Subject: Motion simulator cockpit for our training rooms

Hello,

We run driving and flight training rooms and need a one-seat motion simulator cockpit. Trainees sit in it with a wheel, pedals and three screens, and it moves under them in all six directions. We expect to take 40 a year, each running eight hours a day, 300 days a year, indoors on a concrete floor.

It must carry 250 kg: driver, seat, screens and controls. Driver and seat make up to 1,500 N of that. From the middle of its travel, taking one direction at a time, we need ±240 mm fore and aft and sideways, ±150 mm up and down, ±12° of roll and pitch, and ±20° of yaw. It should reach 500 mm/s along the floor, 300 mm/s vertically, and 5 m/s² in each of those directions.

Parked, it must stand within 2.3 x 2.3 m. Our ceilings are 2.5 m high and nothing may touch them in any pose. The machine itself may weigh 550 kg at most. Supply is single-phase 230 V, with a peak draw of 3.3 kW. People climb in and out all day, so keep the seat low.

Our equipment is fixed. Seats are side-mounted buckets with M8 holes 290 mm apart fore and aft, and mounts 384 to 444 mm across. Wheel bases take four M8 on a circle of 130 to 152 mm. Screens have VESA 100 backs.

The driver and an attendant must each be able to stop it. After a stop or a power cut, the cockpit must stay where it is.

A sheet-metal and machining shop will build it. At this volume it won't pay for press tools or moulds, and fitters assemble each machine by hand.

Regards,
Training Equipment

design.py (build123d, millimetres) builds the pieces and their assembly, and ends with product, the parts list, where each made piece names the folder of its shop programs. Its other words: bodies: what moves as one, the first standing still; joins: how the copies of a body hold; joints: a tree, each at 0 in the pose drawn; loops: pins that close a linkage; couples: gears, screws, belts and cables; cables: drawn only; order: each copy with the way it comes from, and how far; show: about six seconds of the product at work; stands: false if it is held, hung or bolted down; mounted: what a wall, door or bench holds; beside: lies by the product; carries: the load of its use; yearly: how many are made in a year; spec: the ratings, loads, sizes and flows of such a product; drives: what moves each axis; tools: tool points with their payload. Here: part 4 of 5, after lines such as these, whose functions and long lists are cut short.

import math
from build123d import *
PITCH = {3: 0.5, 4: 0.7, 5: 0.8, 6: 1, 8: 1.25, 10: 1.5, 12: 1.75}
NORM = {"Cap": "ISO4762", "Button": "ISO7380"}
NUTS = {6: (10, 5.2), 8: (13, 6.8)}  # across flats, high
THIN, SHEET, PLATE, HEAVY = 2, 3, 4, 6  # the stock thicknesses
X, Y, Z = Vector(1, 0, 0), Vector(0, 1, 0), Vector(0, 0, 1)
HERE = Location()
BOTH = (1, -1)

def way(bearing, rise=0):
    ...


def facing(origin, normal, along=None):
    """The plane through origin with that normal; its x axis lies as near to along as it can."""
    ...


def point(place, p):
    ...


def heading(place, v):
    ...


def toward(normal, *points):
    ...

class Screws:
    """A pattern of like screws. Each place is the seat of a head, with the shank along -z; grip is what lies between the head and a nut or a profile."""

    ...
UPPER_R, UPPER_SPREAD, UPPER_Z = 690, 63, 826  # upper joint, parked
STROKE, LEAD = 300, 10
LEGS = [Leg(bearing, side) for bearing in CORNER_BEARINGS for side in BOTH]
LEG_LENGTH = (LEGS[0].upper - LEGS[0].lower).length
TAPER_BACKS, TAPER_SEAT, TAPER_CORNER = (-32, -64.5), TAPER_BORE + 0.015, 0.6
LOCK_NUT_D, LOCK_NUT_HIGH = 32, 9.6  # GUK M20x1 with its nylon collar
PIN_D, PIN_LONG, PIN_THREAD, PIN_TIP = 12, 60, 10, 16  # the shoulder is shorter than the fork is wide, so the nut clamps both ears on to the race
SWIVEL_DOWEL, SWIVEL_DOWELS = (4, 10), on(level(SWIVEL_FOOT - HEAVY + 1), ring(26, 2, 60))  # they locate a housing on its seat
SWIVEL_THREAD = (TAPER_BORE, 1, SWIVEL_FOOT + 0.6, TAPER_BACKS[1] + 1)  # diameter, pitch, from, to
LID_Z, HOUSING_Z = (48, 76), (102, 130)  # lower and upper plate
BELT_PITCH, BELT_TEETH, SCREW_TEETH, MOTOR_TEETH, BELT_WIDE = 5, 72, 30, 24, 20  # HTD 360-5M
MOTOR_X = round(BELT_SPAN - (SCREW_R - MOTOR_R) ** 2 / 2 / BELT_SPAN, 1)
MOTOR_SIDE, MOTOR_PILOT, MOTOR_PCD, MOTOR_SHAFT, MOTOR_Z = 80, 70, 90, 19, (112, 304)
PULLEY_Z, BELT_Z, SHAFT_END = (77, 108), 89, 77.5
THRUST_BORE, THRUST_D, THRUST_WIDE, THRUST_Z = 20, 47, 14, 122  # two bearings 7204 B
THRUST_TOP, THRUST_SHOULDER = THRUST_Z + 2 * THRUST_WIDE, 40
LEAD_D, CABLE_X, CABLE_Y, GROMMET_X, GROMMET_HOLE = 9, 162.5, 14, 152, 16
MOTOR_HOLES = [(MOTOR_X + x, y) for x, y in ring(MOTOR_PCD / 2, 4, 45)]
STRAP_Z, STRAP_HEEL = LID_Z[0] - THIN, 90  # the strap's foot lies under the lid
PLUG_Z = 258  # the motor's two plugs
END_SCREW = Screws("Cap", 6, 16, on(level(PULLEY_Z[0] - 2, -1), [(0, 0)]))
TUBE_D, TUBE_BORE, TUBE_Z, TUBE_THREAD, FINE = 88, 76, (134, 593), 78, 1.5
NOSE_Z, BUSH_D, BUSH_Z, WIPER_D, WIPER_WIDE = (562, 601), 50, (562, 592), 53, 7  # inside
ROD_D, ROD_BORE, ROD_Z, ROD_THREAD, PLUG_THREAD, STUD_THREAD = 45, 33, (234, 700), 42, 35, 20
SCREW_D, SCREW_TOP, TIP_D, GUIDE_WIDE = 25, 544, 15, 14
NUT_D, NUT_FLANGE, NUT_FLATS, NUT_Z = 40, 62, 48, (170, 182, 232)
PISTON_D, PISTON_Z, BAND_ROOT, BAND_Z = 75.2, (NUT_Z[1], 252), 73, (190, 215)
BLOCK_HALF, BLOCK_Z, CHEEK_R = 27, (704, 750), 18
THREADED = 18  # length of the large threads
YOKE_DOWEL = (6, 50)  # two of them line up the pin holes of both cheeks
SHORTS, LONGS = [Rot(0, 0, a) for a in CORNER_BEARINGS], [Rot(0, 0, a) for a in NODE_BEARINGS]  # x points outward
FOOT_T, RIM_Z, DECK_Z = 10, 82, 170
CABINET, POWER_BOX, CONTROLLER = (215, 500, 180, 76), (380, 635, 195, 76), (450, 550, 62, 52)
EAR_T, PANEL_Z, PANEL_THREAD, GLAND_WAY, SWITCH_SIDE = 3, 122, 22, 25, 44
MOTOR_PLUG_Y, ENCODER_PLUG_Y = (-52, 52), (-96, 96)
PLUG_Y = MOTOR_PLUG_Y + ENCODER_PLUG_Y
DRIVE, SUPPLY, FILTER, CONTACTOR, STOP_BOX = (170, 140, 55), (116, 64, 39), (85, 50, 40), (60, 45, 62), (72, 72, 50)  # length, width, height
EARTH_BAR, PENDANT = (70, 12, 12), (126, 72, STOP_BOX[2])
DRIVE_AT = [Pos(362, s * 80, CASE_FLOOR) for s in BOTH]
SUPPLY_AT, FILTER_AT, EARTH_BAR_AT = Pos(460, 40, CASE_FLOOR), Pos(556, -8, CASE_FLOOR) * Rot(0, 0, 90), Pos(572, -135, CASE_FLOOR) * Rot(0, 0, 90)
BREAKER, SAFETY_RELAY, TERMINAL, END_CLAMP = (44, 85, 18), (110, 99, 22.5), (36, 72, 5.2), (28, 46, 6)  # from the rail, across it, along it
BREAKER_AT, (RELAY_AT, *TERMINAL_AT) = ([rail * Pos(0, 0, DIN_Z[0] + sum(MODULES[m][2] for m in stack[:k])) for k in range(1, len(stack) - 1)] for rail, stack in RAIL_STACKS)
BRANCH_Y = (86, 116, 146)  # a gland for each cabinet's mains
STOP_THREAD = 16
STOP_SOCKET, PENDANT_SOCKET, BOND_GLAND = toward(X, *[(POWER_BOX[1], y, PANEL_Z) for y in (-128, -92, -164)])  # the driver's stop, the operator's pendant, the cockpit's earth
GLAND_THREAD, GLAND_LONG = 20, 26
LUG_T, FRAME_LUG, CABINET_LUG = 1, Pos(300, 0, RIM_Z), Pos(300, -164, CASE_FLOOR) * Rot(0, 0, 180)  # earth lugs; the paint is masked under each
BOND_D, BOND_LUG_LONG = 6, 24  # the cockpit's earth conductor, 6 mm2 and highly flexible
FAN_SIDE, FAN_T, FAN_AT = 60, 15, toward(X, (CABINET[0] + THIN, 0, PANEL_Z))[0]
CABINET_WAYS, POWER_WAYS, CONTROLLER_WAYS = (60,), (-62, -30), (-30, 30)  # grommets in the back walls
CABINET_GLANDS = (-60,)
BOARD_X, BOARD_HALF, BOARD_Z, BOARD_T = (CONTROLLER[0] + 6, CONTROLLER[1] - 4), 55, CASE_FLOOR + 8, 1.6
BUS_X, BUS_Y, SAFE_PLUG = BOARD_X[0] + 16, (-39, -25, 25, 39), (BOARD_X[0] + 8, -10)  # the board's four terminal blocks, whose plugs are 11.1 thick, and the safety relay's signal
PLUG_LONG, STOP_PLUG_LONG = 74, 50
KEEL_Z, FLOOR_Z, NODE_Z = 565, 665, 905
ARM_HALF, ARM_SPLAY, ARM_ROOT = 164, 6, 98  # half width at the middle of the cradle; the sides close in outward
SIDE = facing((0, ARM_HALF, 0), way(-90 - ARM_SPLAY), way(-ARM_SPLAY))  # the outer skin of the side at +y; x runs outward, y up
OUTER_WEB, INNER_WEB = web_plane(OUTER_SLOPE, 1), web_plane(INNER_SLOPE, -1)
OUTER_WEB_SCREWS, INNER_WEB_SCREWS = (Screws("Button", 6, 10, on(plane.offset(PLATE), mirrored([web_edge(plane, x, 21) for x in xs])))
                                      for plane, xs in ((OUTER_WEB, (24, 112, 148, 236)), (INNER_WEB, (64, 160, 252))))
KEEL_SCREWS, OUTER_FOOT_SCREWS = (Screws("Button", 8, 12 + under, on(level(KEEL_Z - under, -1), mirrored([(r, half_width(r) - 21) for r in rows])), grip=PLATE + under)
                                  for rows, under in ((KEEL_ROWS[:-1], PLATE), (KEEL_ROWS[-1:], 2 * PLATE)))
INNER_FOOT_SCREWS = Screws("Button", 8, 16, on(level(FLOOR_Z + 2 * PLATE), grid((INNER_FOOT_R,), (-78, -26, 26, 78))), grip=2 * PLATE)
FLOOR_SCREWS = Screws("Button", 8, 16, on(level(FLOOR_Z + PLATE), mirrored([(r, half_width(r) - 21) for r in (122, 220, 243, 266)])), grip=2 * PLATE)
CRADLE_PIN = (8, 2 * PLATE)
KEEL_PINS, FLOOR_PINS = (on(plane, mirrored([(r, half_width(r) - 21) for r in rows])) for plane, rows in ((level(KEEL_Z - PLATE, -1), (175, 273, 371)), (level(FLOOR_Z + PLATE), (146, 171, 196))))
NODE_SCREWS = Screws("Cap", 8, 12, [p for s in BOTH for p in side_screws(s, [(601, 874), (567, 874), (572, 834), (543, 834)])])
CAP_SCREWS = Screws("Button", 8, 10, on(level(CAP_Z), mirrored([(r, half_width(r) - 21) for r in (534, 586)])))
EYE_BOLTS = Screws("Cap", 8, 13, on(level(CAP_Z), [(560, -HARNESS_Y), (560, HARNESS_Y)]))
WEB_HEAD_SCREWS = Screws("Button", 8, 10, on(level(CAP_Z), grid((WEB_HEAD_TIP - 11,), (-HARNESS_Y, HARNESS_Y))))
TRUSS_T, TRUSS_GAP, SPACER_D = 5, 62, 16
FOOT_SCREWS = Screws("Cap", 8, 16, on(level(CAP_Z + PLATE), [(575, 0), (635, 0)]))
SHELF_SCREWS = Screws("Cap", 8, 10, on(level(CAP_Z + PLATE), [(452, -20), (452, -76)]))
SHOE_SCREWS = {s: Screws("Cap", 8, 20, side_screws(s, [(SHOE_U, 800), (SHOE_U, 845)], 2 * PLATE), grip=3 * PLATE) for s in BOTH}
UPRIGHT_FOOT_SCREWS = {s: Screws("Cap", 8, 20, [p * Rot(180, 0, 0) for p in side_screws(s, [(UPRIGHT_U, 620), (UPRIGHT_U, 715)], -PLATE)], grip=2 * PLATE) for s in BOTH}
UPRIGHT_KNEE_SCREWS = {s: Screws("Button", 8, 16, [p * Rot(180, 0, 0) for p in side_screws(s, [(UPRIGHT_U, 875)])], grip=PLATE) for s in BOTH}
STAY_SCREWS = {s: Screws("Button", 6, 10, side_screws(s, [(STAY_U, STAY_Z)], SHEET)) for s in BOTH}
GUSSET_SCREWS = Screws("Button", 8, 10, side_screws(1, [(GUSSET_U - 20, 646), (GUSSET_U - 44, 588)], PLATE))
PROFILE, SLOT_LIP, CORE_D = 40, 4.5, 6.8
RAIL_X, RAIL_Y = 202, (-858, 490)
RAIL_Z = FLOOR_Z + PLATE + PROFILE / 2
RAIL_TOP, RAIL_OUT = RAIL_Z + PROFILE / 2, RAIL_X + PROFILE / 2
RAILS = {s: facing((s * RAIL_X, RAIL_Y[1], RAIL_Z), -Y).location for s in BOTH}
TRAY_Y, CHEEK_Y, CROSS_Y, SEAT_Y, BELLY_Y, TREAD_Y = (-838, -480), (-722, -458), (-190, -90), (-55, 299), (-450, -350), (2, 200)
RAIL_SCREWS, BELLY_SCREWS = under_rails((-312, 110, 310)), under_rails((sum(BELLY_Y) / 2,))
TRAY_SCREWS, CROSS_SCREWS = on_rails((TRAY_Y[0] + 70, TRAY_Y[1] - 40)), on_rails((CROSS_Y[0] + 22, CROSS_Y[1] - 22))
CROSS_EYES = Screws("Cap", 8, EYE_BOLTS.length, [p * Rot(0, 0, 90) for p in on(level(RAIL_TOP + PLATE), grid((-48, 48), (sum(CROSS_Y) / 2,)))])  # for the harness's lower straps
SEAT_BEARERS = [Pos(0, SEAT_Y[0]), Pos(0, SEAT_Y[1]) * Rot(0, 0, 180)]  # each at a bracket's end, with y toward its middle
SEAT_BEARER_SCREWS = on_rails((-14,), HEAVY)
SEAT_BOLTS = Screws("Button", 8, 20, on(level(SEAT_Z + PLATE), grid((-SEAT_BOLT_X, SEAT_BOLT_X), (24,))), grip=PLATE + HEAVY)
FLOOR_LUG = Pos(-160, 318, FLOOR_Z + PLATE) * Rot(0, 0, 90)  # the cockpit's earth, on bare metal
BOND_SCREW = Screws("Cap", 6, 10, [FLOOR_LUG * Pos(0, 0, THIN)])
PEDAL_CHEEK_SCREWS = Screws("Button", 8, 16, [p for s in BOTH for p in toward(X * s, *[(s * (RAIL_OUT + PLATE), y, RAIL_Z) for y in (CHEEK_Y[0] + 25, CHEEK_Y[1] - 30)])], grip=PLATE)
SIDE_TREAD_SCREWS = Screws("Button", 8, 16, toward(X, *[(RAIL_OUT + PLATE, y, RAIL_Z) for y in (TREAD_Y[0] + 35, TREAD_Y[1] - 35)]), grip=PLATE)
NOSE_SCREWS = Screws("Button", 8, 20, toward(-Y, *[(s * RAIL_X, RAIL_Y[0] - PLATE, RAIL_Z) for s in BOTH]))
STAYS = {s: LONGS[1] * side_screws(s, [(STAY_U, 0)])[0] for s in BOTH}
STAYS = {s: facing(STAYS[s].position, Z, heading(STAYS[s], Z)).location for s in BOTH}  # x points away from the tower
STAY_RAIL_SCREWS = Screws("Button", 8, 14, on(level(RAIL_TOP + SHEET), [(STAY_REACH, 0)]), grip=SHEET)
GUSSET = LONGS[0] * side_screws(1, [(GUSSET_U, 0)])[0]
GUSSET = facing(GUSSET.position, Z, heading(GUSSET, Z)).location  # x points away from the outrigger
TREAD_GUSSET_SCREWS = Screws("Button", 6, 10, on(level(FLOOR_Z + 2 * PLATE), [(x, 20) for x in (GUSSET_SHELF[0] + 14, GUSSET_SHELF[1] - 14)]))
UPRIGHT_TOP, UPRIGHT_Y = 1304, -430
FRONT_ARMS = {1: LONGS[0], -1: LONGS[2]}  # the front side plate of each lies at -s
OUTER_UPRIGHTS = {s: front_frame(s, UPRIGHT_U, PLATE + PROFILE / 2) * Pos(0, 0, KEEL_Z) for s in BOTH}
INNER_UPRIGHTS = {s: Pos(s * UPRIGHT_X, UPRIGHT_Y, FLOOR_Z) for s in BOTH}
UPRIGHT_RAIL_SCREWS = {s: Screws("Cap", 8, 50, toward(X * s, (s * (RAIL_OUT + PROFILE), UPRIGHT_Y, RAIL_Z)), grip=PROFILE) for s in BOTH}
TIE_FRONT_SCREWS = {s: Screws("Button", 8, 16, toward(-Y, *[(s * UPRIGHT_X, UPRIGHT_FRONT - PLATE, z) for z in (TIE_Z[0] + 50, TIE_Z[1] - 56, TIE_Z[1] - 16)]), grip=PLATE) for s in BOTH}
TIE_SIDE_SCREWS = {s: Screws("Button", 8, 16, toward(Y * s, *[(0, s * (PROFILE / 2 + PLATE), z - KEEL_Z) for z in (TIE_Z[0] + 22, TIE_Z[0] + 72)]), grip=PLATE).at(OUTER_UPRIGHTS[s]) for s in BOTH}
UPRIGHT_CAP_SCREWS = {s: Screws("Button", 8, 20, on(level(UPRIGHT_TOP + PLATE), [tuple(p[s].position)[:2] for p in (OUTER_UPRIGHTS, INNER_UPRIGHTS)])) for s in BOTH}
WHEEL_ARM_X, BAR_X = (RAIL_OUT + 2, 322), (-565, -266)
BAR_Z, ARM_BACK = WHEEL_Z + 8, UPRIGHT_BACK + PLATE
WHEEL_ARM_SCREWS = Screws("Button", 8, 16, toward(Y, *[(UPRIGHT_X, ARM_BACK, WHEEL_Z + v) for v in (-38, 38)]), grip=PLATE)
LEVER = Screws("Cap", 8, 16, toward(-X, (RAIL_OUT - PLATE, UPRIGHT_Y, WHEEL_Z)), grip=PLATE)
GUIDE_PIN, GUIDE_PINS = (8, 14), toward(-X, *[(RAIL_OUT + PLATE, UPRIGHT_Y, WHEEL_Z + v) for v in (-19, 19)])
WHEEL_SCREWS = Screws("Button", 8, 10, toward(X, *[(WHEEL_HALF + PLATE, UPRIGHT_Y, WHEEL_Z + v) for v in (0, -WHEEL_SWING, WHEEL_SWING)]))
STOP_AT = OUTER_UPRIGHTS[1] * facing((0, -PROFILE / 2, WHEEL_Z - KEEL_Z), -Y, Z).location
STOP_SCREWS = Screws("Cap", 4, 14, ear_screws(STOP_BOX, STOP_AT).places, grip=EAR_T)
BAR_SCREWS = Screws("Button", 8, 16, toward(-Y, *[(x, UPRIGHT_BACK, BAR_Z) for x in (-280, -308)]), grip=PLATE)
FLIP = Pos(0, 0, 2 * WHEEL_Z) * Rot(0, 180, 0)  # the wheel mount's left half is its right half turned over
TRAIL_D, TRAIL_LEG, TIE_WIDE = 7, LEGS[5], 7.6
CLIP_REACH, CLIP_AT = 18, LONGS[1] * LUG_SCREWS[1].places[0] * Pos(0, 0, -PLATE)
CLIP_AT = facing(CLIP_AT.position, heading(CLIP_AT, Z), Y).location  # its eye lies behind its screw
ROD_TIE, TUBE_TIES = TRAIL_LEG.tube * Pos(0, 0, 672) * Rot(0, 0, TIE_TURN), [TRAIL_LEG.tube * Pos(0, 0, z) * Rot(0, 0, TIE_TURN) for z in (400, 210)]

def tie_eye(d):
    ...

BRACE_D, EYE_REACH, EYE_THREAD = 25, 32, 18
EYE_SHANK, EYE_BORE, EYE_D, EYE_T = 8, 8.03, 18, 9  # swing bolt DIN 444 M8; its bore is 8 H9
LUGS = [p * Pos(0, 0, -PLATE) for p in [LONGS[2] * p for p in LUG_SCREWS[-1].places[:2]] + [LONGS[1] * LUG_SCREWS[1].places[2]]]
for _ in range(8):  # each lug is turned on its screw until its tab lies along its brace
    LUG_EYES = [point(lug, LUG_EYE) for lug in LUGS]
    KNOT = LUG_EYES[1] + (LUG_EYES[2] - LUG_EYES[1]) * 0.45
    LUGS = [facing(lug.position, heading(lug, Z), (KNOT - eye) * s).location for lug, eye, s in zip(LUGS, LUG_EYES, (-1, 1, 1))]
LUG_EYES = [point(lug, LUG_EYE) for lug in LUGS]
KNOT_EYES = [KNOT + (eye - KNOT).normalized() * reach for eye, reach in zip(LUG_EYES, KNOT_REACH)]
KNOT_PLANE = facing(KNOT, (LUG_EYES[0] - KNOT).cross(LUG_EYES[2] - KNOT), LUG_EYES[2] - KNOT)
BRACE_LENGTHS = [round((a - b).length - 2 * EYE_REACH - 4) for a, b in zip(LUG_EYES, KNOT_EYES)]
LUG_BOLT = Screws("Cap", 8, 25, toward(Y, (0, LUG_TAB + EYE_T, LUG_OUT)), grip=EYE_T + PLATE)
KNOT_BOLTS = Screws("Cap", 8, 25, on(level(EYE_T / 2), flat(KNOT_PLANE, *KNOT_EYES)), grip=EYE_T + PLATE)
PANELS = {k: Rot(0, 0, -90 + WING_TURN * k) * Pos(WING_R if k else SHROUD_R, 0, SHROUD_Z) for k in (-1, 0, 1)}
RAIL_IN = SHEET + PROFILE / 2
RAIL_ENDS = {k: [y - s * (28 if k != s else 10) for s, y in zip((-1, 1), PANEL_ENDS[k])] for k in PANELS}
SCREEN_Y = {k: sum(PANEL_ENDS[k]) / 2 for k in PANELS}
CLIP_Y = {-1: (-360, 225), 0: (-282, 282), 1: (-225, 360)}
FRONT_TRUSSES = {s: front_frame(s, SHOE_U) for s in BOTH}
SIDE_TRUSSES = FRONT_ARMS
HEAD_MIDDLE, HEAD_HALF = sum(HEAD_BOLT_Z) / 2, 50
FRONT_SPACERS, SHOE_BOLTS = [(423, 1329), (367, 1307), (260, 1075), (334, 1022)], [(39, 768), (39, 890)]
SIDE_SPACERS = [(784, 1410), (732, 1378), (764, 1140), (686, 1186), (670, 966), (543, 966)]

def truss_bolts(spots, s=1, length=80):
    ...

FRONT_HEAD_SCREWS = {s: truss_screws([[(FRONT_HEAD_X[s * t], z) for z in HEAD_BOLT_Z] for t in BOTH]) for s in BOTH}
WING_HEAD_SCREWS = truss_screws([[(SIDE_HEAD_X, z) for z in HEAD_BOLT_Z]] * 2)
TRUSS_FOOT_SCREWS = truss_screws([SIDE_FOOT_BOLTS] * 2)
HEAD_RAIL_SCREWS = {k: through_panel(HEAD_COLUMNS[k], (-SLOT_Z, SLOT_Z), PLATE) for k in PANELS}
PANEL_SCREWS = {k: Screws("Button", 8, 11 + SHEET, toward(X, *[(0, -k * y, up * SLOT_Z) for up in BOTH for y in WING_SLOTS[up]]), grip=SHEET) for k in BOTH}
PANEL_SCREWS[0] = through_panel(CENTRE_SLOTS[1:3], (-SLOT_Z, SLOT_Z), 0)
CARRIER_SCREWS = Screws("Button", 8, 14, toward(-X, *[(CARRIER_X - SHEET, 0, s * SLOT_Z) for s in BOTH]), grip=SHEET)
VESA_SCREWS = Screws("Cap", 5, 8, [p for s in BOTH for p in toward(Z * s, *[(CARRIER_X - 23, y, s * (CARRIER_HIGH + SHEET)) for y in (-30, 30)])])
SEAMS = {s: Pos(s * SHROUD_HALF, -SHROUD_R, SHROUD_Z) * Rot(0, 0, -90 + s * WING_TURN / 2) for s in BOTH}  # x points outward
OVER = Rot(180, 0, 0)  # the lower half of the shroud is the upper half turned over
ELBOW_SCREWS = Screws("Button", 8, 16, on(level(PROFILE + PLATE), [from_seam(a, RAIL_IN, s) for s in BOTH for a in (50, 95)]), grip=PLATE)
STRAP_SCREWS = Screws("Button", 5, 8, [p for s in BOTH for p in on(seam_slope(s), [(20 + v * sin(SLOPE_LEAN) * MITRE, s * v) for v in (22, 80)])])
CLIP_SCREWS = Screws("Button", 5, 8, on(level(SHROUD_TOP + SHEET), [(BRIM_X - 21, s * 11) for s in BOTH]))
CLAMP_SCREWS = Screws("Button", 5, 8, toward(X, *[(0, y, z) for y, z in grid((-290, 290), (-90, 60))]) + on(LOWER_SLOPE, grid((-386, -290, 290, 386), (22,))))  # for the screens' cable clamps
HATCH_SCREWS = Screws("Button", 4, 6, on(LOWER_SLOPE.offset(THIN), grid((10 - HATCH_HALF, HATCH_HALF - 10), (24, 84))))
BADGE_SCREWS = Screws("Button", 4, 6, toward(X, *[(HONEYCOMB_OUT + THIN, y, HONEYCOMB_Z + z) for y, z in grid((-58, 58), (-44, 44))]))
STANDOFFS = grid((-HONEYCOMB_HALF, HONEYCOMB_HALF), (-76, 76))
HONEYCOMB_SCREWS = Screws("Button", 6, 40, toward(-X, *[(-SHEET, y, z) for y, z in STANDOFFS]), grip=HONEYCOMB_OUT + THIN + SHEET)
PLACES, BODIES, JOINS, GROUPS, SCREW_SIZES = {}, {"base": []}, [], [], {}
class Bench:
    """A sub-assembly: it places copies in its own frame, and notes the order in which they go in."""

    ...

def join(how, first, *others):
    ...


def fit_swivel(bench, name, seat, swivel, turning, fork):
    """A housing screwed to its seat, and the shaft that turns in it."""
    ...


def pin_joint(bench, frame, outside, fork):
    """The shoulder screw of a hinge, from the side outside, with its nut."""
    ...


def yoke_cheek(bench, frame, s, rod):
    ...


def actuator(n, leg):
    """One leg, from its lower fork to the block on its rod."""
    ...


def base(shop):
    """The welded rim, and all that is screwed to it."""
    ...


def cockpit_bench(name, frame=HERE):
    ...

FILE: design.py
def cradle():
    bench = cockpit_bench("cradle")
    bench.put("Keel plate")
    for k, frame in enumerate(LONGS):
        arm = cockpit_bench(f"outrigger {k + 1}")
        box = cockpit_bench(f"node box {k + 1}", frame)
        bracket = box.put("Node bracket")
        for piece in ("Node rib", "Node roof"):  # MAG fillet welds along both seats and both wings
            join("weld", bracket, box.put(piece, side=-X, travel=120))
        arm.take(box)
        for s, piece in zip(BOTH, ("Arm side", "Arm side mirrored")):
            side, out = cockpit_bench(f"side {k + 1} {s}"), heading(frame, way(s * (90 - ARM_SPLAY)))
            plate = side.put(piece, frame)
            for row in ((KEEL_SCREWS, OUTER_FOOT_SCREWS), (FLOOR_SCREWS,)):
                seats = [frame * p * Pos(0, 0, -screws.grip) * OVER for screws in row for p in screws.places if p.position.Y * s > 0]
                join("press", plate, *side.drive("Clinch nut", seats, 8)[0])
            if frame is FRONT_ARMS[-s]:
                upright, long = OUTER_UPRIGHTS[-s], UPRIGHT_TOP - KEEL_Z
                other_hand = facing((0, -ARM_HALF, 0), way(ARM_SPLAY - 90), way(ARM_SPLAY)).location * SIDE.offset(-PLATE).location.inverse()
                side.put("Knee plate", frame * (HERE if s > 0 else other_hand), side=out, travel=10)
                side.put("Outer upright", upright, side=out, travel=10)
                screws = [pattern[s].at(frame) for pattern in (UPRIGHT_FOOT_SCREWS, UPRIGHT_KNEE_SCREWS)]
                side.slot_nuts(upright, long, *screws, TIE_SIDE_SCREWS[-s])
                side.screw(*screws)
                if s < 0:
                    side.slot_nuts(upright, long, STOP_SCREWS, nut="Slot nut M4")
                side.put("Truss shoe", FRONT_TRUSSES[-s], side=out, travel=10)
                side.bolt(SHOE_SCREWS[s].at(frame))
            arm.take(side, out, 50)
        arm.screw(NODE_SCREWS.at(frame))
        bench.take(arm)
    bench.screw(KEEL_SCREWS.at(*LONGS))
    join("glue", "Keel plate-1", *bench.drive("Cradle pin", [frame * p for frame in LONGS for p in KEEL_PINS], 10)[0])  # locking compound
    floor = cockpit_bench("floor")
    join("press", floor.put("Floor plate"), *floor.drive("Clinch nut", [p * Pos(0, 0, -INNER_FOOT_SCREWS.grip) * OVER for p in INNER_FOOT_SCREWS.at(*LONGS).places], 8)[0])
    bench.take(floor, travel=300)
    bench.screw(FLOOR_SCREWS.at(*LONGS))
    join("glue", "Floor plate-1", *bench.drive("Cradle pin", [frame * p for frame in LONGS for p in FLOOR_PINS], 10)[0])  # locking compound
    for k, frame in enumerate(LONGS):
        for piece, plane, screws, foot in (("Outer web", OUTER_WEB, OUTER_WEB_SCREWS, OUTER_FOOT_SCREWS), ("Inner web", INNER_WEB, INNER_WEB_SCREWS, INNER_FOOT_SCREWS)):
            bench.put(piece, frame, side=heading(frame, plane.z_dir), travel=15)
            bench.screw(screws.at(frame), foot.at(frame))
        bench.put("Node plate", frame, travel=15)
        bench.put("Tower cap" if k == 1 else "Node cap", frame, travel=15)
        bench.screw(CAP_SCREWS.at(frame), WEB_HEAD_SCREWS.at(frame))
    bench.put("Eye bolt", *EYE_BOLTS.at(LONGS[1]).places, travel=20)
    for n, leg in enumerate(LEGS, 1):
        fit_swivel(bench, f"upper swivel {n}", leg.upper_seat, leg.upper_swivel, f"head {n}", f"rod {n}")
    return bench


def braces(bench):
    bench.drive("Brace lug", LUGS, 10)
    bench.screw(Screws("Cap", 8, 10, [lug * Pos(0, 0, PLATE) for lug in LUGS]))
    for piece, lug, eye, knot, long in zip(("Upper brace", "Front brace", "Rear brace"), LUGS, LUG_EYES, KNOT_EYES, BRACE_LENGTHS):
        brace, along = cockpit_bench(piece.lower()), (knot - eye).normalized()
        brace.put(piece, facing((eye + knot) / 2 - along * long / 2, along).location)
        for end, inward, bolt in ((eye, along, heading(lug, Y)), (knot, -along, KNOT_PLANE.z_dir)):
            brace.put("Brace eye", facing(end, inward, bolt.cross(inward)).location, side=-inward, travel=25)
        bench.take(brace, heading(lug, Z), 40)
        bench.bolt(LUG_BOLT.at(lug))
    bench.put("Brace knot", KNOT_PLANE.location, side=-KNOT_PLANE.z_dir, travel=20)
    bench.bolt(KNOT_BOLTS.at(KNOT_PLANE.location))


def fittings(bench):
    """Rails, pedal tray, seat brackets, uprights and wheel mount."""
    on_rail = [RAIL_SCREWS, BELLY_SCREWS, TRAY_SCREWS, CROSS_SCREWS, SEAT_BEARER_SCREWS.at(*SEAT_BEARERS), PEDAL_CHEEK_SCREWS, SIDE_TREAD_SCREWS, STAY_RAIL_SCREWS.at(*STAYS.values()), *UPRIGHT_RAIL_SCREWS.values()]
    for s in BOTH:
        rail = cockpit_bench(f"rail {s}")
        rail.put("Seat rail", RAILS[s])
        rail.slot_nuts(RAILS[s], RAIL_Y[1] - RAIL_Y[0], *on_rail)
        bench.take(rail, travel=40)
    bench.screw(RAIL_SCREWS)
    bench.put("Belly plate", side=-Z, travel=20)
    bench.screw(BELLY_SCREWS)
    bench.put("Bond lug", FLOOR_LUG, travel=10)
    bench.screw(BOND_SCREW)
    bench.put("Seat bearer", *SEAT_BEARERS, travel=20)
    bench.screw(SEAT_BEARER_SCREWS.at(*SEAT_BEARERS))
    wheel = cockpit_bench("wheel mount")
    wheel.put("Wheel plate")
    for s, turn, tie in ((1, HERE, "Upright tie"), (-1, FLIP, "Upright tie mirrored")):
        bench.put("Inner upright", INNER_UPRIGHTS[s], side=-Y, travel=40)
        bench.slot_nuts(INNER_UPRIGHTS[s], UPRIGHT_TOP - FLOOR_Z, TIE_FRONT_SCREWS[s], WHEEL_ARM_SCREWS.at(turn))
        bench.screw(UPRIGHT_RAIL_SCREWS[s])
        bench.put(tie, side=-Y, travel=25)
        bench.screw(TIE_FRONT_SCREWS[s], TIE_SIDE_SCREWS[s])
        bench.put("Wheel arm", turn, side=Y, travel=20)
        bench.screw(WHEEL_ARM_SCREWS.at(turn))
        bench.put("Pedal cheek", Pos(-(2 * RAIL_OUT + PLATE) * (s < 0), 0), side=X * s, travel=8)
        bench.put("Seat bracket", HERE if s > 0 else Pos(0, sum(SEAT_Y)) * Rot(0, 0, 180), travel=20)
        bench.put("Tower stay", STAYS[s], side=heading(STAYS[s], (1, 0, 1)), travel=20)
        bench.screw(STAY_RAIL_SCREWS.at(STAYS[s]), STAY_SCREWS[s].at(LONGS[1]))
        bracket = wheel.put("Wheel bracket", turn, side=X * s, travel=20)
        wheel.screw(WHEEL_SCREWS.at(turn))
        join("press", bracket, *wheel.put("Guide pin", *[turn * p for p in GUIDE_PINS], side=X * s, travel=15))
        lever = facing((turn * LEVER.places[0]).position, -X * s, -Z).location
        wheel.put("Clamping lever", lever, side=-X * s, travel=18)
        wheel.put("Slot nut", lever * Pos(0, 0, -LEVER.grip - SLOT_LIP), side=X * s, travel=12)
    bench.screw(PEDAL_CHEEK_SCREWS)
    bench.bolt(SEAT_BOLTS.at(*SEAT_BEARERS))
    bench.take(wheel, travel=170)
    for s in BOTH:
        bench.put("Upright cap", HERE if s > 0 else Pos(0, 0, 2 * UPRIGHT_TOP + PLATE) * Rot(0, 180, 0), travel=15)
        bench.screw(UPRIGHT_CAP_SCREWS[s])
    bench.step([bench.copy(piece, STOP_AT) for piece in ("Stop box", "Stop button")], heading(STOP_AT, Z), 20)
    bench.screw(STOP_SCREWS)
    bench.drive("Cable clip", [CLIP_AT], 10)
    bench.screw(Screws("Button", 8, 10, [CLIP_AT * Pos(0, 0, LUG_T)]))
    bench.put("Tread gusset", GUSSET, side=heading(GUSSET, X), travel=60)
    bench.screw(GUSSET_SCREWS.at(LONGS[0]))
    bar, place = cockpit_bench("side bar"), facing((BAR_X[0], ARM_BACK + PROFILE / 2, BAR_Z), X).location
    bar.put("Side bar", place)
    bar.slot_nuts(place, BAR_X[1] - BAR_X[0], BAR_SCREWS)
    bench.take(bar, -X, 80)
    bench.screw(BAR_SCREWS)
    for piece, screws, side in (("Pedal tray", TRAY_SCREWS, Z), ("Nose plate", NOSE_SCREWS, -Y), ("Side tread", SIDE_TREAD_SCREWS, X)):
        bench.put(piece, side=side, travel=70)
        bench.screw(screws)
    bench.screw(TREAD_GUSSET_SCREWS.at(GUSSET))
    cross = cockpit_bench("cross plate")
    cross.put("Cross plate")
    cross.drive("Eye bolt", CROSS_EYES.places, 20)
    cross.drive("Nut M8", [p * Pos(0, 0, -PLATE) * OVER for p in CROSS_EYES.places], 12)
    bench.take(cross, travel=70)
    bench.screw(CROSS_SCREWS)
    bench.put("Side shelf", FRONT_ARMS[-1], travel=15)
    bench.screw(SHELF_SCREWS.at(FRONT_ARMS[-1]))


def trusses(bench):
    across, other = Rot(-90, 0, 0), Pos(0, TRUSS_GAP + TRUSS_T)
    for s in BOTH:
        front, (far, near) = cockpit_bench(f"front truss {s}", FRONT_TRUSSES[s]), ("Outer front truss", "Inner front truss")[::s]
        front.put(near)
        front.put("Spacer", *[Pos(x, -TRUSS_GAP / 2, z) * across for x, z in FRONT_SPACERS], side=Y)
        front.put(far, other, side=Y)
        front.bolt(truss_bolts(FRONT_SPACERS, -s))
        front.put("Front head", FRONT_TRUSSES[s].inverse() * (HERE if s > 0 else Pos(0, 0, 2 * HEAD_MIDDLE) * Rot(0, 180, 0)), travel=100)
        front.screw(FRONT_HEAD_SCREWS[s])
        out = heading(FRONT_TRUSSES[s], X)
        bench.put("Short spacer", *[FRONT_TRUSSES[s] * Pos(x, PLATE - TRUSS_GAP / 2, z) * across for x, z in SHOE_BOLTS], side=out, travel=30)
        bench.take(front, out, 60)
        bench.screw(truss_bolts(SHOE_BOLTS, s, 75).at(FRONT_TRUSSES[s]))
        side = cockpit_bench(f"side truss {s}", SIDE_TRUSSES[s])
        side.put("Side truss")
        side.put("Spacer", *[Pos(x, -TRUSS_GAP / 2, z) * across for x, z in SIDE_SPACERS], side=Y)
        side.put("Side truss", other, side=Y)
        side.bolt(truss_bolts(SIDE_SPACERS, -s))
        bench.put("Truss foot", SIDE_TRUSSES[s], travel=15)
        bench.screw(FOOT_SCREWS.at(SIDE_TRUSSES[s]))
        bench.take(side, heading(SIDE_TRUSSES[s], X), 150)
        bench.screw(TRUSS_FOOT_SCREWS.at(SIDE_TRUSSES[s]))


def shroud():
    """The rails are fitted out and joined first, while a driver reaches their upright screws; then the skins go on."""
    bench, corners = cockpit_bench("shroud"), [SEAMS[s] * turn for s in BOTH for turn in (HERE, OVER)]
    names = {0: "Centre", -1: "Left wing", 1: "Right wing"}
    for k, name in names.items():
        frame, (y0, y1) = PANELS[k], RAIL_ENDS[k]
        bar, rail, screen = cockpit_bench(f"{name.lower()} rail", frame), facing((-RAIL_IN, y0, 0), Y, X).location, Pos(0, SCREEN_Y[k])
        bar.put("Wing rail" if k else "Centre rail", rail)
        bar.slot_nuts(rail, y1 - y0, PANEL_SCREWS[k], HEAD_RAIL_SCREWS[k], CARRIER_SCREWS.at(screen), ELBOW_SCREWS.at(*corners).at(frame.inverse()))
        bar.put("Screen carrier", screen, side=-X, travel=20)
        bar.screw(CARRIER_SCREWS.at(screen))
        bar.put("VESA plate", screen, side=-X, travel=30)
        bar.screw(VESA_SCREWS.at(screen))
        bench.take(bar, heading(frame, X), 60)
    for place in corners:
        bench.put("Rail elbow", place, side=heading(place, Z), travel=20)
        bench.screw(ELBOW_SCREWS.at(place))
    for k, name in names.items():
        panel = cockpit_bench(name.lower(), PANELS[k])
        panel.steps = bench.steps
        for half in ("upper", "lower"):
            panel.put(f"{name} {half}", side=X, travel=20)
        panel.screw(PANEL_SCREWS[k])
        if k:
            panel.put("Side head", PANELS[k].inverse() * SIDE_TRUSSES[k], side=X, travel=20)
            panel.screw(HEAD_RAIL_SCREWS[k])
        for turn in (HERE, OVER):
            clips = [Pos(0, y) * turn for y in CLIP_Y[k]]
            panel.put("Screen clip", *clips, side=heading(turn, Z), travel=25)
            panel.screw(CLIP_SCREWS.at(*clips))
        panel.put("Cable hatch", side=X, travel=10)
        panel.screw(HATCH_SCREWS)
    bench.screw(CLAMP_SCREWS.at(PANELS[0]))
    for place in corners:
        bench.put("Seam strap", place, side=heading(place, -X), travel=15)
        bench.screw(STRAP_SCREWS.at(place))
    return bench


SHOP = Bench("simulator")
base(SHOP)
for n, leg in enumerate(LEGS, 1):
    SHOP.take(actuator(n, leg), heading(leg.tube, X), 150)
    pin_joint(SHOP, leg.tube, leg.side, f"tube {n}")
COCKPIT = cradle()
fittings(COCKPIT)
braces(COCKPIT)
trusses(COCKPIT)
COCKPIT.take(shroud(), travel=300)
COCKPIT.screw(HEAD_RAIL_SCREWS[0].at(PANELS[0]), WING_HEAD_SCREWS.at(*SIDE_TRUSSES.values()))
COCKPIT.drive("Honeycomb standoff", [PANELS[0] * p for p in toward(X, *[(0, y, z) for y, z in STANDOFFS])], 10)
COCKPIT.put("Honeycomb", PANELS[0], side=-Y, travel=10)

COCKPIT.bolt(HONEYCOMB_SCREWS.at(PANELS[0]))
COCKPIT.screw(BADGE_SCREWS.at(PANELS[0]))
SHOP.take(COCKPIT, travel=300)
for n, leg in enumerate(LEGS, 1):
    top = leg.rod * Pos(0, 0, LEG_LENGTH)
    yoke_cheek(SHOP, leg.rod, -leg.side, f"rod {n}")
    pin_joint(SHOP, top, -leg.side, f"rod {n}")
TRAIL_N = LEGS.index(TRAIL_LEG) + 1
join("tie", f"Rod-{TRAIL_N}", SHOP.put("Rod tie", ROD_TIE, body=f"rod {TRAIL_N}", in_place="tied"))
join("tie", f"Leg tube-{TRAIL_N}", *SHOP.put("Tube tie", *TUBE_TIES, body=f"tube {TRAIL_N}", in_place="tied"))

# ================================================================ parts list
STEEL, ALLOY, BENT_ALLOY = "mild steel S235", "aluminium 6061-T6", "aluminium 5052-H32"
BLACK, RED, ANODISED, NICKEL = "#26292a paint", "#d8162e paint", "#1b1d1e anodised", "nickel"
MADE = {
    (STEEL, BLACK): "Foot, Short beam, Long beam, Corner plate, Corner doubler, Hub plate, Spoke, Wheel socket, Bearer, Deck wall, Deck post, Seat plate, Joint seat, Deck sector, Step pedestal, "
                    "Step tread, Drive cabinet, Cabinet lid, Power box, Power box lid, Controller case, Controller lid, Belt guard, Cover frame, Cover side, Cover strap, Keel plate, Node bracket, "
                    "Knee plate, Floor plate, Outer web, Inner web, Node cap, Tower cap, Brace lug, Brace knot, Belly plate, Upright tie, Upright tie mirrored, "
                    "Upright cap, Wheel arm, Wheel bracket, Wheel plate, Pedal cheek, Pedal tray, Seat bracket, Tower stay, Cross plate, Nose plate, Side tread, Side shelf, Truss shoe, "
                    "Truss foot, Outer front truss, Inner front truss, Side truss, Side head, Front head, Rail elbow, Seam strap, Screen carrier, VESA plate, Honeycomb, Cable hatch, "
                    "Seat bearer, Tread gusset, Node rib, Node roof, Cable clamp, Rail bracket",
    (STEEL, RED): "Deck underlay, Node plate",
    ("steel S355MC", BLACK): "Arm side, Arm side mirrored",
    (BENT_ALLOY, BLACK): "Centre upper, Centre lower, Left wing upper, Left wing lower, Right wing upper, Right wing lower, Screen clip",
    (ALLOY, ANODISED): "Drive housing, Housing lid, Housing post, Bearing holder, Leg tube, Tube nose, Stop collar, Honeycomb standoff",
    (ALLOY, "aluminium"): "Piston, Cover stay",
    (ALLOY, RED): "Spacer, Short spacer, Upper brace, Front brace, Rear brace",
    ("aluminium 6063-T6", ANODISED): "Seat rail, Outer upright, Inner upright, Side bar, Centre rail, Wing rail",
    ("steel C45", NICKEL): "Swivel housing, Lower fork, Yoke block, Yoke cheek, Rod plug",
    ("alloy steel 42CrMo4", NICKEL): "Swivel shaft",
    ("steel C45", "chrome"): "Rod",
    ("bearing steel 100Cr6", "ground steel"): "Hinge race",
    ("acetal (POM)", "white plastic"): "Tip guide",
    ("FR4", "green plastic"): "Controller board",
}


def thread(male_, d, pitch, z0, z1, x=0, y=0):
    return {"male": male_, "d": d, "pitch": pitch, "from": [x, y, z0], "to": [x, y, z1]}


def bought(name, material, finish, grams, *threads, **words):
    return {"bought": name, "material": material, "finish": finish, "grams": grams, **({"threads": list(threads)} if threads else {}), **words}


THREADS = {
    "Swivel shaft": [thread(True, *SWIVEL_THREAD)],
    "Bearing holder": [thread(True, TUBE_THREAD, FINE, TUBE_Z[0] + 3, THRUST_TOP + 4)],
    "Leg tube": [thread(False, TUBE_THREAD, FINE, TUBE_Z[0], TUBE_Z[0] + THREADED), thread(False, TUBE_THREAD, FINE, TUBE_Z[1] - THREADED, TUBE_Z[1])],
    "Tube nose": [thread(True, TUBE_THREAD, FINE, TUBE_Z[1] - THREADED, TUBE_Z[1] - 3)],
    "Piston": [thread(False, ROD_THREAD, FINE, PISTON_Z[1] - THREADED, PISTON_Z[1])],
    "Rod": [thread(True, ROD_THREAD, FINE, ROD_Z[0], PISTON_Z[1] - 3), thread(False, PLUG_THREAD, FINE, ROD_Z[1] - THREADED, ROD_Z[1])],
    "Rod plug": [thread(True, PLUG_THREAD, FINE, ROD_Z[1] - THREADED, ROD_Z[1] - 3), thread(True, STUD_THREAD, FINE, BLOCK_Z[0] + 3, BLOCK_Z[0] + 30)],
    "Yoke block": [thread(False, STUD_THREAD, FINE, *BLOCK_Z)],
}
SERVO = "AC servo motor 230 V 1 kW, 80 flange, 3.2 N m, 3000 rpm, with 24 V holding brake and 17-bit multi-turn encoder"
BALL_SCREW = "ball screw and nut 25 x 10, ends machined, 22 kN"
TAPER_BEARING = "tapered roller bearing ISO 355 3CC (32004), bore 20, greased, 24 kN"
STOP_STATION = "emergency stop station, latching, 2 NC, 24 V"
PENDANT_STATION = "hand-held control station on a 5 m lead: latching emergency stop 2 NC and reset button 1 NO, 24 V"
INSERTS = {"Leg": "power insert 5 poles and earth, 630 V 20 A", "Encoder": "signal insert 12 poles, 160 V 7 A"}  # neither mates with the other
STOP_POLES = {"Stop": "4 poles, 60 V 4 A", "Pendant": "8 poles, 30 V 2 A"}  # nor do these
END_THREADS = thread(False, 6, 1, SHAFT_END, SHAFT_END + END_SCREW.length)
BOUGHT = {
    "Motor case": bought(SERVO, "aluminium", "black paint", 2800, *[thread(False, 6, 1, MOTOR_Z[0], MOTOR_Z[0] + 13, x - MOTOR_X, y) for x, y in MOTOR_HOLES]),
    "Motor rotor": bought(SERVO, "steel", "bright steel", 1200, END_THREADS),
    "Ball screw": bought(BALL_SCREW, "bearing steel", "bright steel", 1600, thread(True, SCREW_D, LEAD, THRUST_TOP, SCREW_TOP), thread(True, THRUST_BORE, 1, PULLEY_Z[1], THRUST_Z + 1), END_THREADS),
    "Ball nut": bought(BALL_SCREW, "bearing steel", "grey steel", 500, thread(False, SCREW_D, LEAD, NUT_Z[0], NUT_Z[2])),
    "Thrust bearing outer": bought("angular contact ball bearing 7204 B 2RS, 20 x 47 x 14", "bearing steel 100Cr6", "ground steel", 75),
    "Thrust bearing inner": bought("angular contact ball bearing 7204 B 2RS, 20 x 47 x 14", "bearing steel 100Cr6", "ground steel", 35),
    "Taper bearing cup": bought(TAPER_BEARING, "bearing steel 100Cr6", "ground steel", 35),
    "Taper bearing cone": bought(TAPER_BEARING, "bearing steel 100Cr6", "ground steel", 62),
    "Needle bearing": bought("drawn cup needle bearing HK1622, 16 x 22 x 22", "bearing steel 100Cr6", "ground steel", 24),
    "Thrust washer": bought("sintered bronze thrust washer 16 x 28 x 3", "sintered bronze", "bronze", 9),
    "Hinge pin": bought("shoulder screw ISO 7379 12 x 60, M10, class 12.9", "alloy steel 42CrMo4", "bright steel", 78, thread(True, PIN_THREAD, 1.5, -PIN_LONG - PIN_TIP, -PIN_LONG)),
    "Pin nut": bought("all-metal self-locking flange nut DIN 6927 M10", "steel", "zinc steel", 13, thread(False, PIN_THREAD, 1.5, 0, 11.4)),
    "Lock nut M20": bought("self-locking slotted nut GUK M20x1", "steel", "zinc steel", 32, thread(False, THRUST_BORE, 1, 0, LOCK_NUT_HIGH)),
    "Swivel dowel": {"bought": "ISO2338 {}x{}".format(*SWIVEL_DOWEL)},
    "Yoke dowel": {"bought": "ISO2338 {}x{}".format(*YOKE_DOWEL)},
    "Guide pin": bought("slotted spring pin ISO 8752 {} x {}, heavy duty".format(*GUIDE_PIN), "spring steel", "zinc steel", 3.5),
    "Cradle pin": bought("cylindrical bearing roller {} x {}, ground".format(*CRADLE_PIN), "bearing steel 100Cr6", "ground steel", 3.1),
    "Bearing shim": bought("shim ring DIN 988 42 x 52 x 0.5, chosen in steps of 0.05", "spring steel", "bright steel", 3),
    "Screw pulley": bought("timing pulley HTD 5M, 30 teeth, 20 mm belt, no flanges, bore 17, keyway", "aluminium", "aluminium", 90),
    "Motor pulley": bought("timing pulley HTD 5M, 24 teeth, 20 mm belt, flanged, bore 19, keyway", "steel", "blackened steel", 160),
    "Belt": bought("timing belt round-tooth 5 mm, 20 wide, endless, 360 long, 72 teeth, carbon cords", "rubber", "black rubber", 27, flexible=True),
    "Screw key": bought("parallel key DIN 6885 A 5 x 5 x 24", "steel C45", "bright steel", 4),
    "Motor key": bought("parallel key DIN 6885 A 6 x 6 x 24", "steel C45", "bright steel", 6),
    "End washer": bought("large washer 6.4 x 24 x 2", "steel", "zinc steel", 6),
    "Circlip": bought("external circlip DIN 471 15 x 1", "spring steel", "blackened steel", 1),
    "Wear band": bought("guide strip 1.5 x 24.8, filled PTFE, cut to length", "PTFE", "brown plastic", 19, flexible=True),
    "Top band": bought("guide strip 1.5 x 3.8, filled PTFE, cut to length", "PTFE", "brown plastic", 3, flexible=True),
    "Landing buffer": bought("buffer ring 64 x 74 x 26, polyurethane 95 Shore A", "TPU", "black rubber", 34),
    "Breather": bought("sintered bronze breather M8", "sintered bronze", "bronze", 6, thread(True, 8, 1.25, -5, 0)),
    "Nose bush": bought("wrapped bronze bush with PTFE lining 45 x 50 x 30", "bronze", "bronze", 90),
    "Wiper": bought("rod wiper 45 x 53 x 7, polyurethane", "TPU", "black rubber", 5),
    "Buffer": bought("buffer ring 52 x 70 x 8, polyurethane", "TPU", "black rubber", 15),
    "Grease nipple": bought("grease nipple M8 with dust cap", "steel", "zinc steel", 14, thread(True, 8, 1.25, -5, 0)),
    "Grommet": bought("split rubber grommet for a 16 mm hole, 16 x 9, 2 mm panel", "rubber", "black rubber", 1.5, flexible=True),
    "Case grommet": bought("narrow-lipped rubber grommet, bore 19, groove 25 x 2, 29 across", "rubber", "black rubber", 2.4, flexible=True),
    "Anchor bolt": bought("concrete screw anchor 12 x 100 with flanged hexagon head", "steel", "zinc steel", 35),
    "Slot nut": bought("T-slot nut for profile, slot 8, M8, steel", "mild steel", "zinc steel", 12, thread(False, 8, 1.25, -6.4, 1.2)),
    "Slot nut M4": bought("T-slot nut for profile, slot 8, M4, steel", "mild steel", "zinc steel", 14, thread(False, 4, 0.7, -6.4, 1.2)),
    "Clinch nut": bought("self-clinching nut M8, for a 10.5 hole", "steel", "zinc steel", 3.5, thread(False, 8, 1.25, -1.4, 5.5)),
    "Eye bolt": bought("eye bolt DIN580 M8, steel C15E, zinc-plated", "forged steel C15E", "zinc steel", 47, thread(True, 8, 1.25, -EYE_BOLTS.length, 0)),
    "Brace eye": bought("swing bolt DIN 444 LB M8 x 50", "steel", "zinc steel", 28, thread(True, EYE_SHANK, PITCH[EYE_SHANK], 14, EYE_REACH + EYE_THREAD)),
    "Clamping lever": bought("adjustable clamping lever M8 x 16, lever 68 mm, zinc", "zinc", "black paint", 85, thread(True, 8, 1.25, -LEVER.length, 0)),
    "Servo drive": bought("AC servo drive 230 V 1 kW, 15 A peak, with CAN, two-channel safe torque off, a potential-free brake contact and braking resistor", "aluminium", "dark grey plastic", 1500),
    "Fan": bought("fan 24 V 2 W, 60 x 60 x 15", "PBT-GF30 V0", "black plastic", 40),
    "Power supply": bought("enclosed power supply 230 V to 24 V 150 W, 6.3 A, fanless", "aluminium", "aluminium", 400),
    "Mains filter": bought("mains filter 250 V 20 A with fuse", "steel", "zinc steel", 300),
    "Contactor": bought("safety contactor 3 poles 230 V 25 A, 24 V DC-13 6 A, coil 24 V, with mirror contact, screw fixing", "PA6-GF30 V0", "grey plastic", 350),
    "Safety relay": bought("emergency stop safety relay 24 V, two channels with cross-fault detection, monitored reset, 3 force-guided contacts 6 A, PL e, push-in terminals, spring clip for TH35 rail in any position", "PA6-GF30 V0", "yellow plastic", 200),
    "Breaker": bought("circuit breaker 1P+N 230 V C 10 A, one module wide, spring clip for TH35 rail", "PA6-GF30 V0", "grey plastic", 120),
    "Terminal block": bought("four-conductor push-in terminal block 2.5 mm2, 24 A, spring clip for TH35 rail", "PA6 V0", "grey plastic", 10),
    "End clamp": bought("end clamp 6 mm, spring clip for TH35 rail", "PA6 V0", "grey plastic", 5),
    "DIN rail": bought("top-hat rail EN 60715 TH35 x 7.5, slotted, cut to 66", "steel", "zinc steel", 22),
    "Bond lug": bought("tubular cable lug M6 for a 6 mm2 earth conductor, with toothed washer", "copper", "tin", 6),
    "Earth bar": bought("earth terminal bar, 9 ways, 10 mm2", "brass", "brass", 70),
    "Earth lug": bought("toothed ring terminal M4 for a 2.5 mm2 earth wire", "copper", "tin", 1.5),
    "Gland": bought("cable gland M20x1.5 for cable 6 to 12, with strain relief", "PA6 V0", "black plastic", 10, thread(True, GLAND_THREAD, 1.5, -8, 0)),
    "Gland nut": bought("hex lock nut M20x1.5", "brass", "nickel", 6, thread(False, GLAND_THREAD, 1.5, 0, 4)),
    **{f"{kind} socket": bought(f"panel socket M12, {poles}, keyed", "brass", "nickel", 18, thread(True, STOP_THREAD, 1.5, -10, 0), thread(True, 12, 1, 5, 13)) for kind, poles in STOP_POLES.items()},
    **{f"{kind} plug": bought(f"cable plug M12, {poles}, keyed", "PA6", "black plastic", 16, thread(False, 12, 1, 5, 13)) for kind, poles in STOP_POLES.items()},
    "Panel nut M16": bought("hex lock nut M16x1.5", "brass", "nickel", 3, thread(False, STOP_THREAD, 1.5, 0, 3)),
    "Cable clip": bought("cushioned P-clip for two 7 mm cables, 15 wide, M8", "steel", "zinc steel", 6),
    "Rod tie": bought("cable tie 7.6 x 200 with saddle", "PA6", "black plastic", 3, flexible=True),
    "Tube tie": bought("cable tie 7.6 x 360 with saddle", "PA6", "black plastic", 5, flexible=True),
    "Main switch": bought("rotary main switch 2 poles 250 V 25 A, flush mounting, with its knob", "PA6-GF30 V0", "yellow plastic", 115),
    "Mains inlet": bought("locking mains inlet socket 250 V 20 A, 2 poles and earth", "PA6-GF30 V0", "blue plastic", 30, thread(True, PANEL_THREAD, 1, -14, 0)),
    **{f"{kind} socket": bought(f"panel socket M23, {insert}, keyed", "zinc", "nickel", 60, thread(True, PANEL_THREAD, 1, -14, 0), thread(True, 23, 1, 8, 20)) for kind, insert in INSERTS.items()},
    **{f"{kind} plug": bought(f"cable plug M23, {insert}, keyed", "zinc", "nickel", 120, thread(False, 23, 1, 8, 20)) for kind, insert in INSERTS.items()},
    "Panel nut M22": bought("hex lock nut M22x1", "brass", "nickel", 8, thread(False, PANEL_THREAD, 1, 0, 4)),
    "Panel nut M12": bought("hex lock nut M12x1", "brass", "nickel", 2, thread(False, 12, 1, 0, 2.5)),
    "Bus socket": bought("panel socket M8 for CAN, 4 poles, 30 V 3 A, with leads", "brass", "yellow plastic", 8, thread(True, 12, 1, -16, 0)),
    "Pendant box": bought(PENDANT_STATION, "PC-ABS V0", "yellow plastic", 260),
    "Pendant stop": bought(PENDANT_STATION, "PA6", "red plastic", 25),
    "Reset button": bought(PENDANT_STATION, "PA6", "blue plastic", 8),
    "Board standoff": bought("hexagon standoff M3 x 8, male and female", "brass", "nickel", 2, thread(True, 3, 0.5, -THIN, 0), thread(False, 3, 0.5, 2, 8)),
    "Stop box": bought(STOP_STATION, "PC-ABS V0", "yellow plastic", 150),
    "Stop button": bought(STOP_STATION, "PA6", "red plastic", 25),
    "Set screw M6x6": {"bought": "ISO4026 M6x6", "finish": "zinc steel"},
    **{f"Nut M{d}": {"bought": f"ISO4032 M{d}"} for d in NUTS},
    **{name: {"bought": f"{NORM[kind]} M{d}x{length}", "finish": "zinc steel"} for name, (kind, d, length) in SCREW_SIZES.items()},
}
PIECES = {name: {"folder": name.lower().replace(" ", "_"), "material": material, "finish": finish, **({"threads": THREADS[name]} if name in THREADS else {})}
          for (material, finish), names in MADE.items() for name in names.split(", ")} | BOUGHT

# ================================================================ how it moves
# A leg's rod is not keyed: it turns a little in its tube, and the torque of the nut goes through its three locked threads to the universal joints.
JOINTS, LOOPS, COUPLES, DRIVES = [], [], [], []
THRUST_PER_TORQUE = 2 * math.pi * 0.9 / LEAD * 1000 * SCREW_TEETH / MOTOR_TEETH  # newtons for one N m at the motor, which makes 2625 rpm at 350 mm/s
PEAK_THRUST = 4000  # the drives limit the motors to 5.7 of their 7 N m
for n, leg in enumerate(LEGS, 1):
    JOINTS += [
        {"name": f"lower swivel {n}", "type": "hinge", "on": "base", "moves": f"foot {n}", "at": leg.lower, "axis": heading(leg.lower_swivel, Z)},
        {"name": f"lower hinge {n}", "type": "hinge", "on": f"foot {n}", "moves": f"tube {n}", "at": leg.lower, "axis": heading(leg.tube, Y)},
        {"name": f"leg {n}", "type": "turn-slide", "on": f"tube {n}", "moves": f"rod {n}", "at": point(leg.tube, (0, 0, BUSH_Z[0])), "axis": leg.along, "range": {"slide": [0, STROKE]}},
        {"name": f"upper hinge {n}", "type": "hinge", "on": f"rod {n}", "moves": f"head {n}", "at": leg.upper, "axis": heading(leg.rod, Y)},
        {"name": f"ball screw {n}", "type": "hinge", "on": f"tube {n}", "moves": f"screw {n}", "at": point(leg.tube, (0, 0, THRUST_Z)), "axis": leg.along},
        {"name": f"motor {n}", "type": "hinge", "on": f"tube {n}", "moves": f"rotor {n}", "at": point(leg.tube, (MOTOR_X, 0, MOTOR_Z[0])), "axis": leg.along}]
    if n == 1:
        JOINTS.append({"name": "upper swivel 1", "type": "hinge", "on": "head 1", "moves": "cockpit", "at": leg.upper, "axis": heading(leg.upper_swivel, Z)})
    else:  # the other five close their loops at both bearings of the upper swivel
        LOOPS += [{"between": [f"head {n}", "cockpit"], "at": point(leg.upper_swivel, (0, 0, z)), "axis": heading(leg.upper_swivel, Z)} for z in TAPER_BACKS]
    COUPLES += [{"follows": f"ball screw {n}", "drive": f"leg {n}.slide", "ratio": -360 / LEAD, "between": [f"Ball screw-{n}", f"Ball nut-{n}"], "unit": True},
                {"follows": f"motor {n}", "drive": f"ball screw {n}", "between": [f"Motor pulley-{n}", f"Screw pulley-{n}"], "belt": f"Belt-{n}"}]
    DRIVES.append({"joint": f"leg {n}.slide", "by": [f"Motor case-{n}", f"Motor rotor-{n}"], "rated": math.floor(3.2 * THRUST_PER_TORQUE / 50) * 50, "peak": PEAK_THRUST, "speed": 350, "brake": True})


def pose(shift=(0, 0, 0), turn=(0, 0, 0)):
    """The six strokes that shift and turn the cockpit from the middle of its heave."""
    place = Pos(Vector(shift) + Z * (UPPER_Z + 172)) * Rot(*turn) * Pos(0, 0, -UPPER_Z)
    return {f"leg {n}.slide": round((point(place, leg.upper) - leg.lower).length - LEG_LENGTH) for n, leg in enumerate(LEGS, 1)}


# ================================================================ wiring
def run(d, *stops, finish="black rubber"):
    """A cable through stops of (body, frame, point, direction)."""
    return {"d": d, "finish": finish, "through": [[body, point(frame, p), heading(frame, Vector(v).normalized())] for body, frame, p, v in stops]}


def fixed(frame, *stops):
    return [("base", frame, p, v) for p, v in stops]


def leg_loom(n, leg):
    """The power and the encoder cable of a leg, and the spiral wrap round their free loop."""
    s, tube = -leg.side, f"tube {n}"

    def loop(v):
        return [*fixed(leg.long_side, ((644, s * 135, 108 + v), (0.4, s, -0.1)), ((690, s * 270, 98 + v), (0.32, s, -0.06)), ((750, s * 480, 92 + v), (0.26, s, 0.05))),
                (tube, leg.tube, (125, s * (v - 42), -52), (0.7, 0.6 * s, 0.4)), (tube, leg.tube, (GROMMET_X - 2, s * (v - 3), 2), (0.1, 0.2 * s, 1))]

    cables = [run(LEAD_D, ("base", leg.long_side, (CABINET[1] + PLUG_LONG, s * y, PANEL_Z), X), *loop(5 * k), (tube, leg.tube, (GROMMET_X, s * k * CABLE_Y, STRAP_Z), Z),
                  *[(tube, leg.tube, (CABLE_X, s * k * CABLE_Y, z), Z) for z in HOUSING_Z],
                  *[(tube, leg.tube, (MOTOR_X + (MOTOR_SIDE + LEAD_D) / 2 + 0.2, s * k * CABLE_Y, z), Z) for z in (190, PLUG_Z)]) for k, y in zip(BOTH, (MOTOR_PLUG_Y[1], ENCODER_PLUG_Y[1]))]
    return [*cables, run(21, *loop(0), finish="#57544f plastic")]


WAY_Z = RIM_Z + CABINET[3] / 2
DRIVE_X = [DRIVE_AT[0].position.X + s * DRIVE[0] / 2 for s in (-1, 1)]
POWER, EARTH_WIRE = SHORTS[2], "#9fb82a plastic"


def spots(frame, *points, body="base"):
    """Stops of a lead; a stop is a point, or a point and its direction."""
    return [(body, point(frame, p[0] if len(p) == 2 else p), heading(frame, p[1]) if len(p) == 2 else None) for p in points]


def lead(d, *stops, finish="black rubber"):
    """A cable through stops; where one has no direction, the cable runs on smoothly."""
    points = [p for _, p, _ in stops]
    legs = [(b - a).normalized() for a, b in zip(points, points[1:])]
    ways = [legs[0], *[a + b for a, b in zip(legs, legs[1:])], legs[-1]]
    return run(d, *[(body, HERE, p, own or free) for (body, p, own), free in zip(stops, ways)], finish=finish)


def backward(stops):
    return [(body, p, v and -v) for body, p, v in stops[::-1]]


def terminal(unit, size, side, across=0, down=8):
    """A stop that leaves a unit by its face toward side, so far under its top."""
    side = Vector(side)
    return point(unit, Vector(side.X * size[0] / 2, side.Y * size[1] / 2, size[2] - down) + Z.cross(side) * across), heading(unit, side)


def into(stop):
    return stop[0], -stop[1]


def lug_end(lug):
    """A stop that leaves the barrel of an earth lug."""
    return point(lug, (16, 0, 2.7)), heading(lug, X)


def to_cabinet(k, y, z=0):
    return spots(LONGS[k], ((CABINET[0] - GLAND_LONG - 4, y, WAY_Z + z), X), ((DRIVE_X[0], y, WAY_Z + z), X))


def out_of_box(y, z=0):
    return [((POWER_BOX[0] + 10, y, WAY_Z + z), -X), ((POWER_BOX[0] - 8, y, WAY_Z + z), -X)]


CONTROL_Z = RIM_Z + CONTROLLER[3] / 2


def from_controller(y, v=0, z=0, start=None):
    start = start or [((BUS_X + 14, y + 1.4 * v, BOARD_Z + BOARD_T), Z)]
    return spots(SHORTS[0], *start, ((BUS_X - 8, y + v, CONTROL_Z + z), -X), ((CONTROLLER[0] - 10, y + v, CONTROL_Z + z), -X), ((290, y + 2.4 * v, CONTROL_Z + 2 * z), -X))


def pole(place, size, side, deep):
    """A stop that leaves a module by its end toward side x y, so far from the rail."""
    return point(place, (deep, side * size[1] / 2, size[2] / 2)), heading(place, Y * side)


def mains(k, n, *way):
    """From breaker n along the lane beside the supply, and through its gland to a cabinet's drives."""
    start, y = pole(BREAKER_AT[n], BREAKER, -1, 24), BRANCH_Y[n]
    z = start[0].Z
    return lead(8, *spots(POWER, start, ((572, 58, z), -X), ((516, 85, z), -X), ((456, 85, z), -X), ((POWER_BOX[0] + 8, y, WAY_Z), -X), ((POWER_BOX[0] - GLAND_LONG, y, WAY_Z), -X), *way),
                *to_cabinet(k, CABINET_GLANDS[0]))


def safe_leads(k, v, *way):
    """To a cabinet's drives: both torque-off channels from the safety relay, and beside them the switched brake supply from its terminal."""
    y, cables = POWER_WAYS[0] + v, []
    for start, z, side in ((pole(RELAY_AT, SAFETY_RELAY, 1, 70 + 2 * v), -3, -3), (pole(BRAKE_TERMINAL, TERMINAL, 1, 18 + v), 3, 3)):
        inside = [((470, -50 + v, 108), -X)] * (z < 0)
        cables.append(lead(5, *spots(POWER, start, *inside, *out_of_box(y, z), *[tuple(Vector(p) + Z * z) for p in way]), *to_cabinet(k, CABINET_WAYS[0] + side, 4)))
    return cables


def across_the_base(v, z):
    return [*out_of_box(POWER_WAYS[1] + v, z), ((290, -42 + v, WAY_Z + 22 + z), -X), ((130, -34 + v, WAY_Z + 26 + z), -X), ((0, 30 + v, WAY_Z + 24 + z), (-0.5, 1, 0))]


def down_the_leg(aside):
    """From the clip on the cockpit to the foot of the leg, with a loop for the leg's stroke."""
    rod, tube, on_rod, on_tube = f"rod {TRAIL_N}", f"tube {TRAIL_N}", tie_eye(ROD_D), tie_eye(TUBE_D)
    eye, upward = Vector(CLIP_REACH + aside, 0, TRAIL_D / 2 + 1.6), heading(CLIP_AT.inverse(), Z)
    rod_tie, *tube_ties = [tie * Pos(0, aside) for tie in (ROD_TIE, *TUBE_TIES)]
    return [*spots(CLIP_AT, *[(eye + upward * v, upward) for v in (-10, 10)], body="cockpit"),
            *spots(Pos(0, 0, -aside), ((-122, 565, 874), Y), ((-122, 770, 884), (0.5, 1, -0.2)), body="cockpit"),
            *spots(rod_tie, ((70, 0, 95), (-1, 0, -0.7)), ((on_rod, 0, 0), -Z), ((120, 0, -55), (1, 0, -0.2)), body=rod),
            *spots(tube_ties[0], ((290, 0, 140), -Z), ((130, 0, 60), (-1, 0, -0.1)), ((on_tube, 0, 0), -Z), body=tube),
            *spots(tube_ties[1], ((on_tube, 0, 0), -Z), ((100, -10, -80), (0.3, -0.3, -1)), body=tube),
            *spots(POWER, ((800, -170 - aside, 130), (-0.3, 1, -0.2)))]


def stop_lead():
    """The two channels of the driver's stop. The lead lies in the profiles' slots."""
    slot_in = -TRAIL_D / 2 - 1
    slot_x, floor = -RAIL_X + PROFILE / 2 + slot_in, FLOOR_Z + PLATE + TRAIL_D / 2
    return lead(TRAIL_D,
                *spots(STOP_AT, ((-STOP_BOX[0] / 2, 0, 25), -X), ((-130, 0, slot_in), -X), ((-400, 0, slot_in), -X), body="cockpit"),
                *spots(HERE, ((200, -305, RAIL_TOP + 14), (-1, 0, -0.4)), ((110, -305, floor), -X), ((-130, -305, floor), -X), ((slot_x + 12, -260, RAIL_Z), (-0.3, 1, 0)), ((slot_x, -200, RAIL_Z), Y),
                       ((slot_x, RAIL_Y[1], RAIL_Z), Y), ((-160, 535, RAIL_TOP + 10), (1, 0, 1)), body="cockpit"),
                *down_the_leg(0), *spots(POWER * STOP_SOCKET, ((0, 0, STOP_PLUG_LONG), -Z)))


def bond_lead():
    """The cockpit's earth conductor: in one length, with no plug, from its lug through a gland to the earth bar."""
    return lead(BOND_D, *spots(FLOOR_LUG, ((BOND_LUG_LONG, 0, BOND_D / 2 + 0.7), X), body="cockpit"), *spots(HERE, ((-160, 490, RAIL_Z - 8), (0, 1, 0.3)), ((-146, 548, RAIL_TOP + 20), (0.4, 0, 1)), body="cockpit"),
                *down_the_leg(TRAIL_D), *spots(POWER * BOND_GLAND, ((0, 0, GLAND_LONG + 4), -Z), ((0, 0, -30), -Z)), *spots(POWER, into(bar_way(0))), finish=EARTH_WIRE)


def bar_way(k):
    """A stop that leaves way k of the earth bar."""
    return point(EARTH_BAR_AT, (7.5 * k - 30, 0, EARTH_BAR[2])), Z


PLUS_TERMINAL, BRAKE_TERMINAL, *ZERO_TERMINALS = TERMINAL_AT
# Mains, 230 V: inlet, main switch, filter, two poles of each of two contactors in series, then a breaker and a cable for each cabinet, and a link between its two drives.
#   The hardest move, 430 kg heaved at 5 m/s2 and 400 mm/s, takes 3.3 kW or 19 A for a moment; peak thrust is only asked of single legs, near standstill.
# Earth: from the inlet to the earth bar, and on to the frame, the power box's lid, each cabinet and its lid, and by a fixed 6 mm2 conductor of its own to the cockpit.
# 24 V, 6.3 A: from the supply behind the filter to its terminals, the safety relay and the controller, and in the control cables to each drive's logic and the fans, 2.6 A.
# Brake 24 V, 2.7 A: from the plus terminal through the third pole of both contactors in series to the brake terminal, and by a brake cable to each cabinet.
#   It is the only feed of the drives' potential-free brake contacts, so either contactor closes all six brakes, whatever a drive does.
# 5 V, 0.2 A: made on the controller board for its processor and CAN driver; USB goes to the PC, and CAN also to the bus socket.
# Each motor and its brake: that leg's drive, power socket, plug and cable. Each encoder: the drive's feedback input, by the signal socket and the second cable of the wrap.
# Stops: both contacts of the driver's button and of the pendant's go in series, by their leads and sockets, to the two inputs of the safety relay; with a plug out, nothing runs.
#   The relay switches both contactors and, by cables of their own, both safe-torque-off channels of every drive; when it drops, drives and brakes lose their power.
# Reset: only on the pendant, beside its stop; it goes to the relay's monitored reset, in series with the contactors' mirror contacts. The relay's signal tells the controller, which only then can enable the drives.
CABLES = [
    *[cable for n, leg in enumerate(LEGS, 1) for cable in leg_loom(n, leg)],
    # in each cabinet
    *[run(8, *fixed(frame, ((DRIVE_X[1], y, PANEL_Z), X), ((CABINET[1] - 14, y, PANEL_Z), X))) for frame in LONGS for y in PLUG_Y],
    *[run(d, *fixed(frame, ((x, -10, WAY_Z), Y), ((x, 10, WAY_Z), Y))) for frame in LONGS for d, x in ((8, 300), (6, 330), (5, 370), (5, 400))],
    *[run(3, *fixed(frame, ((CABINET[0] + THIN + FAN_T, 27, PANEL_Z + 15), X), ((DRIVE_X[0], 27, PANEL_Z + 15), X))) for frame in LONGS],
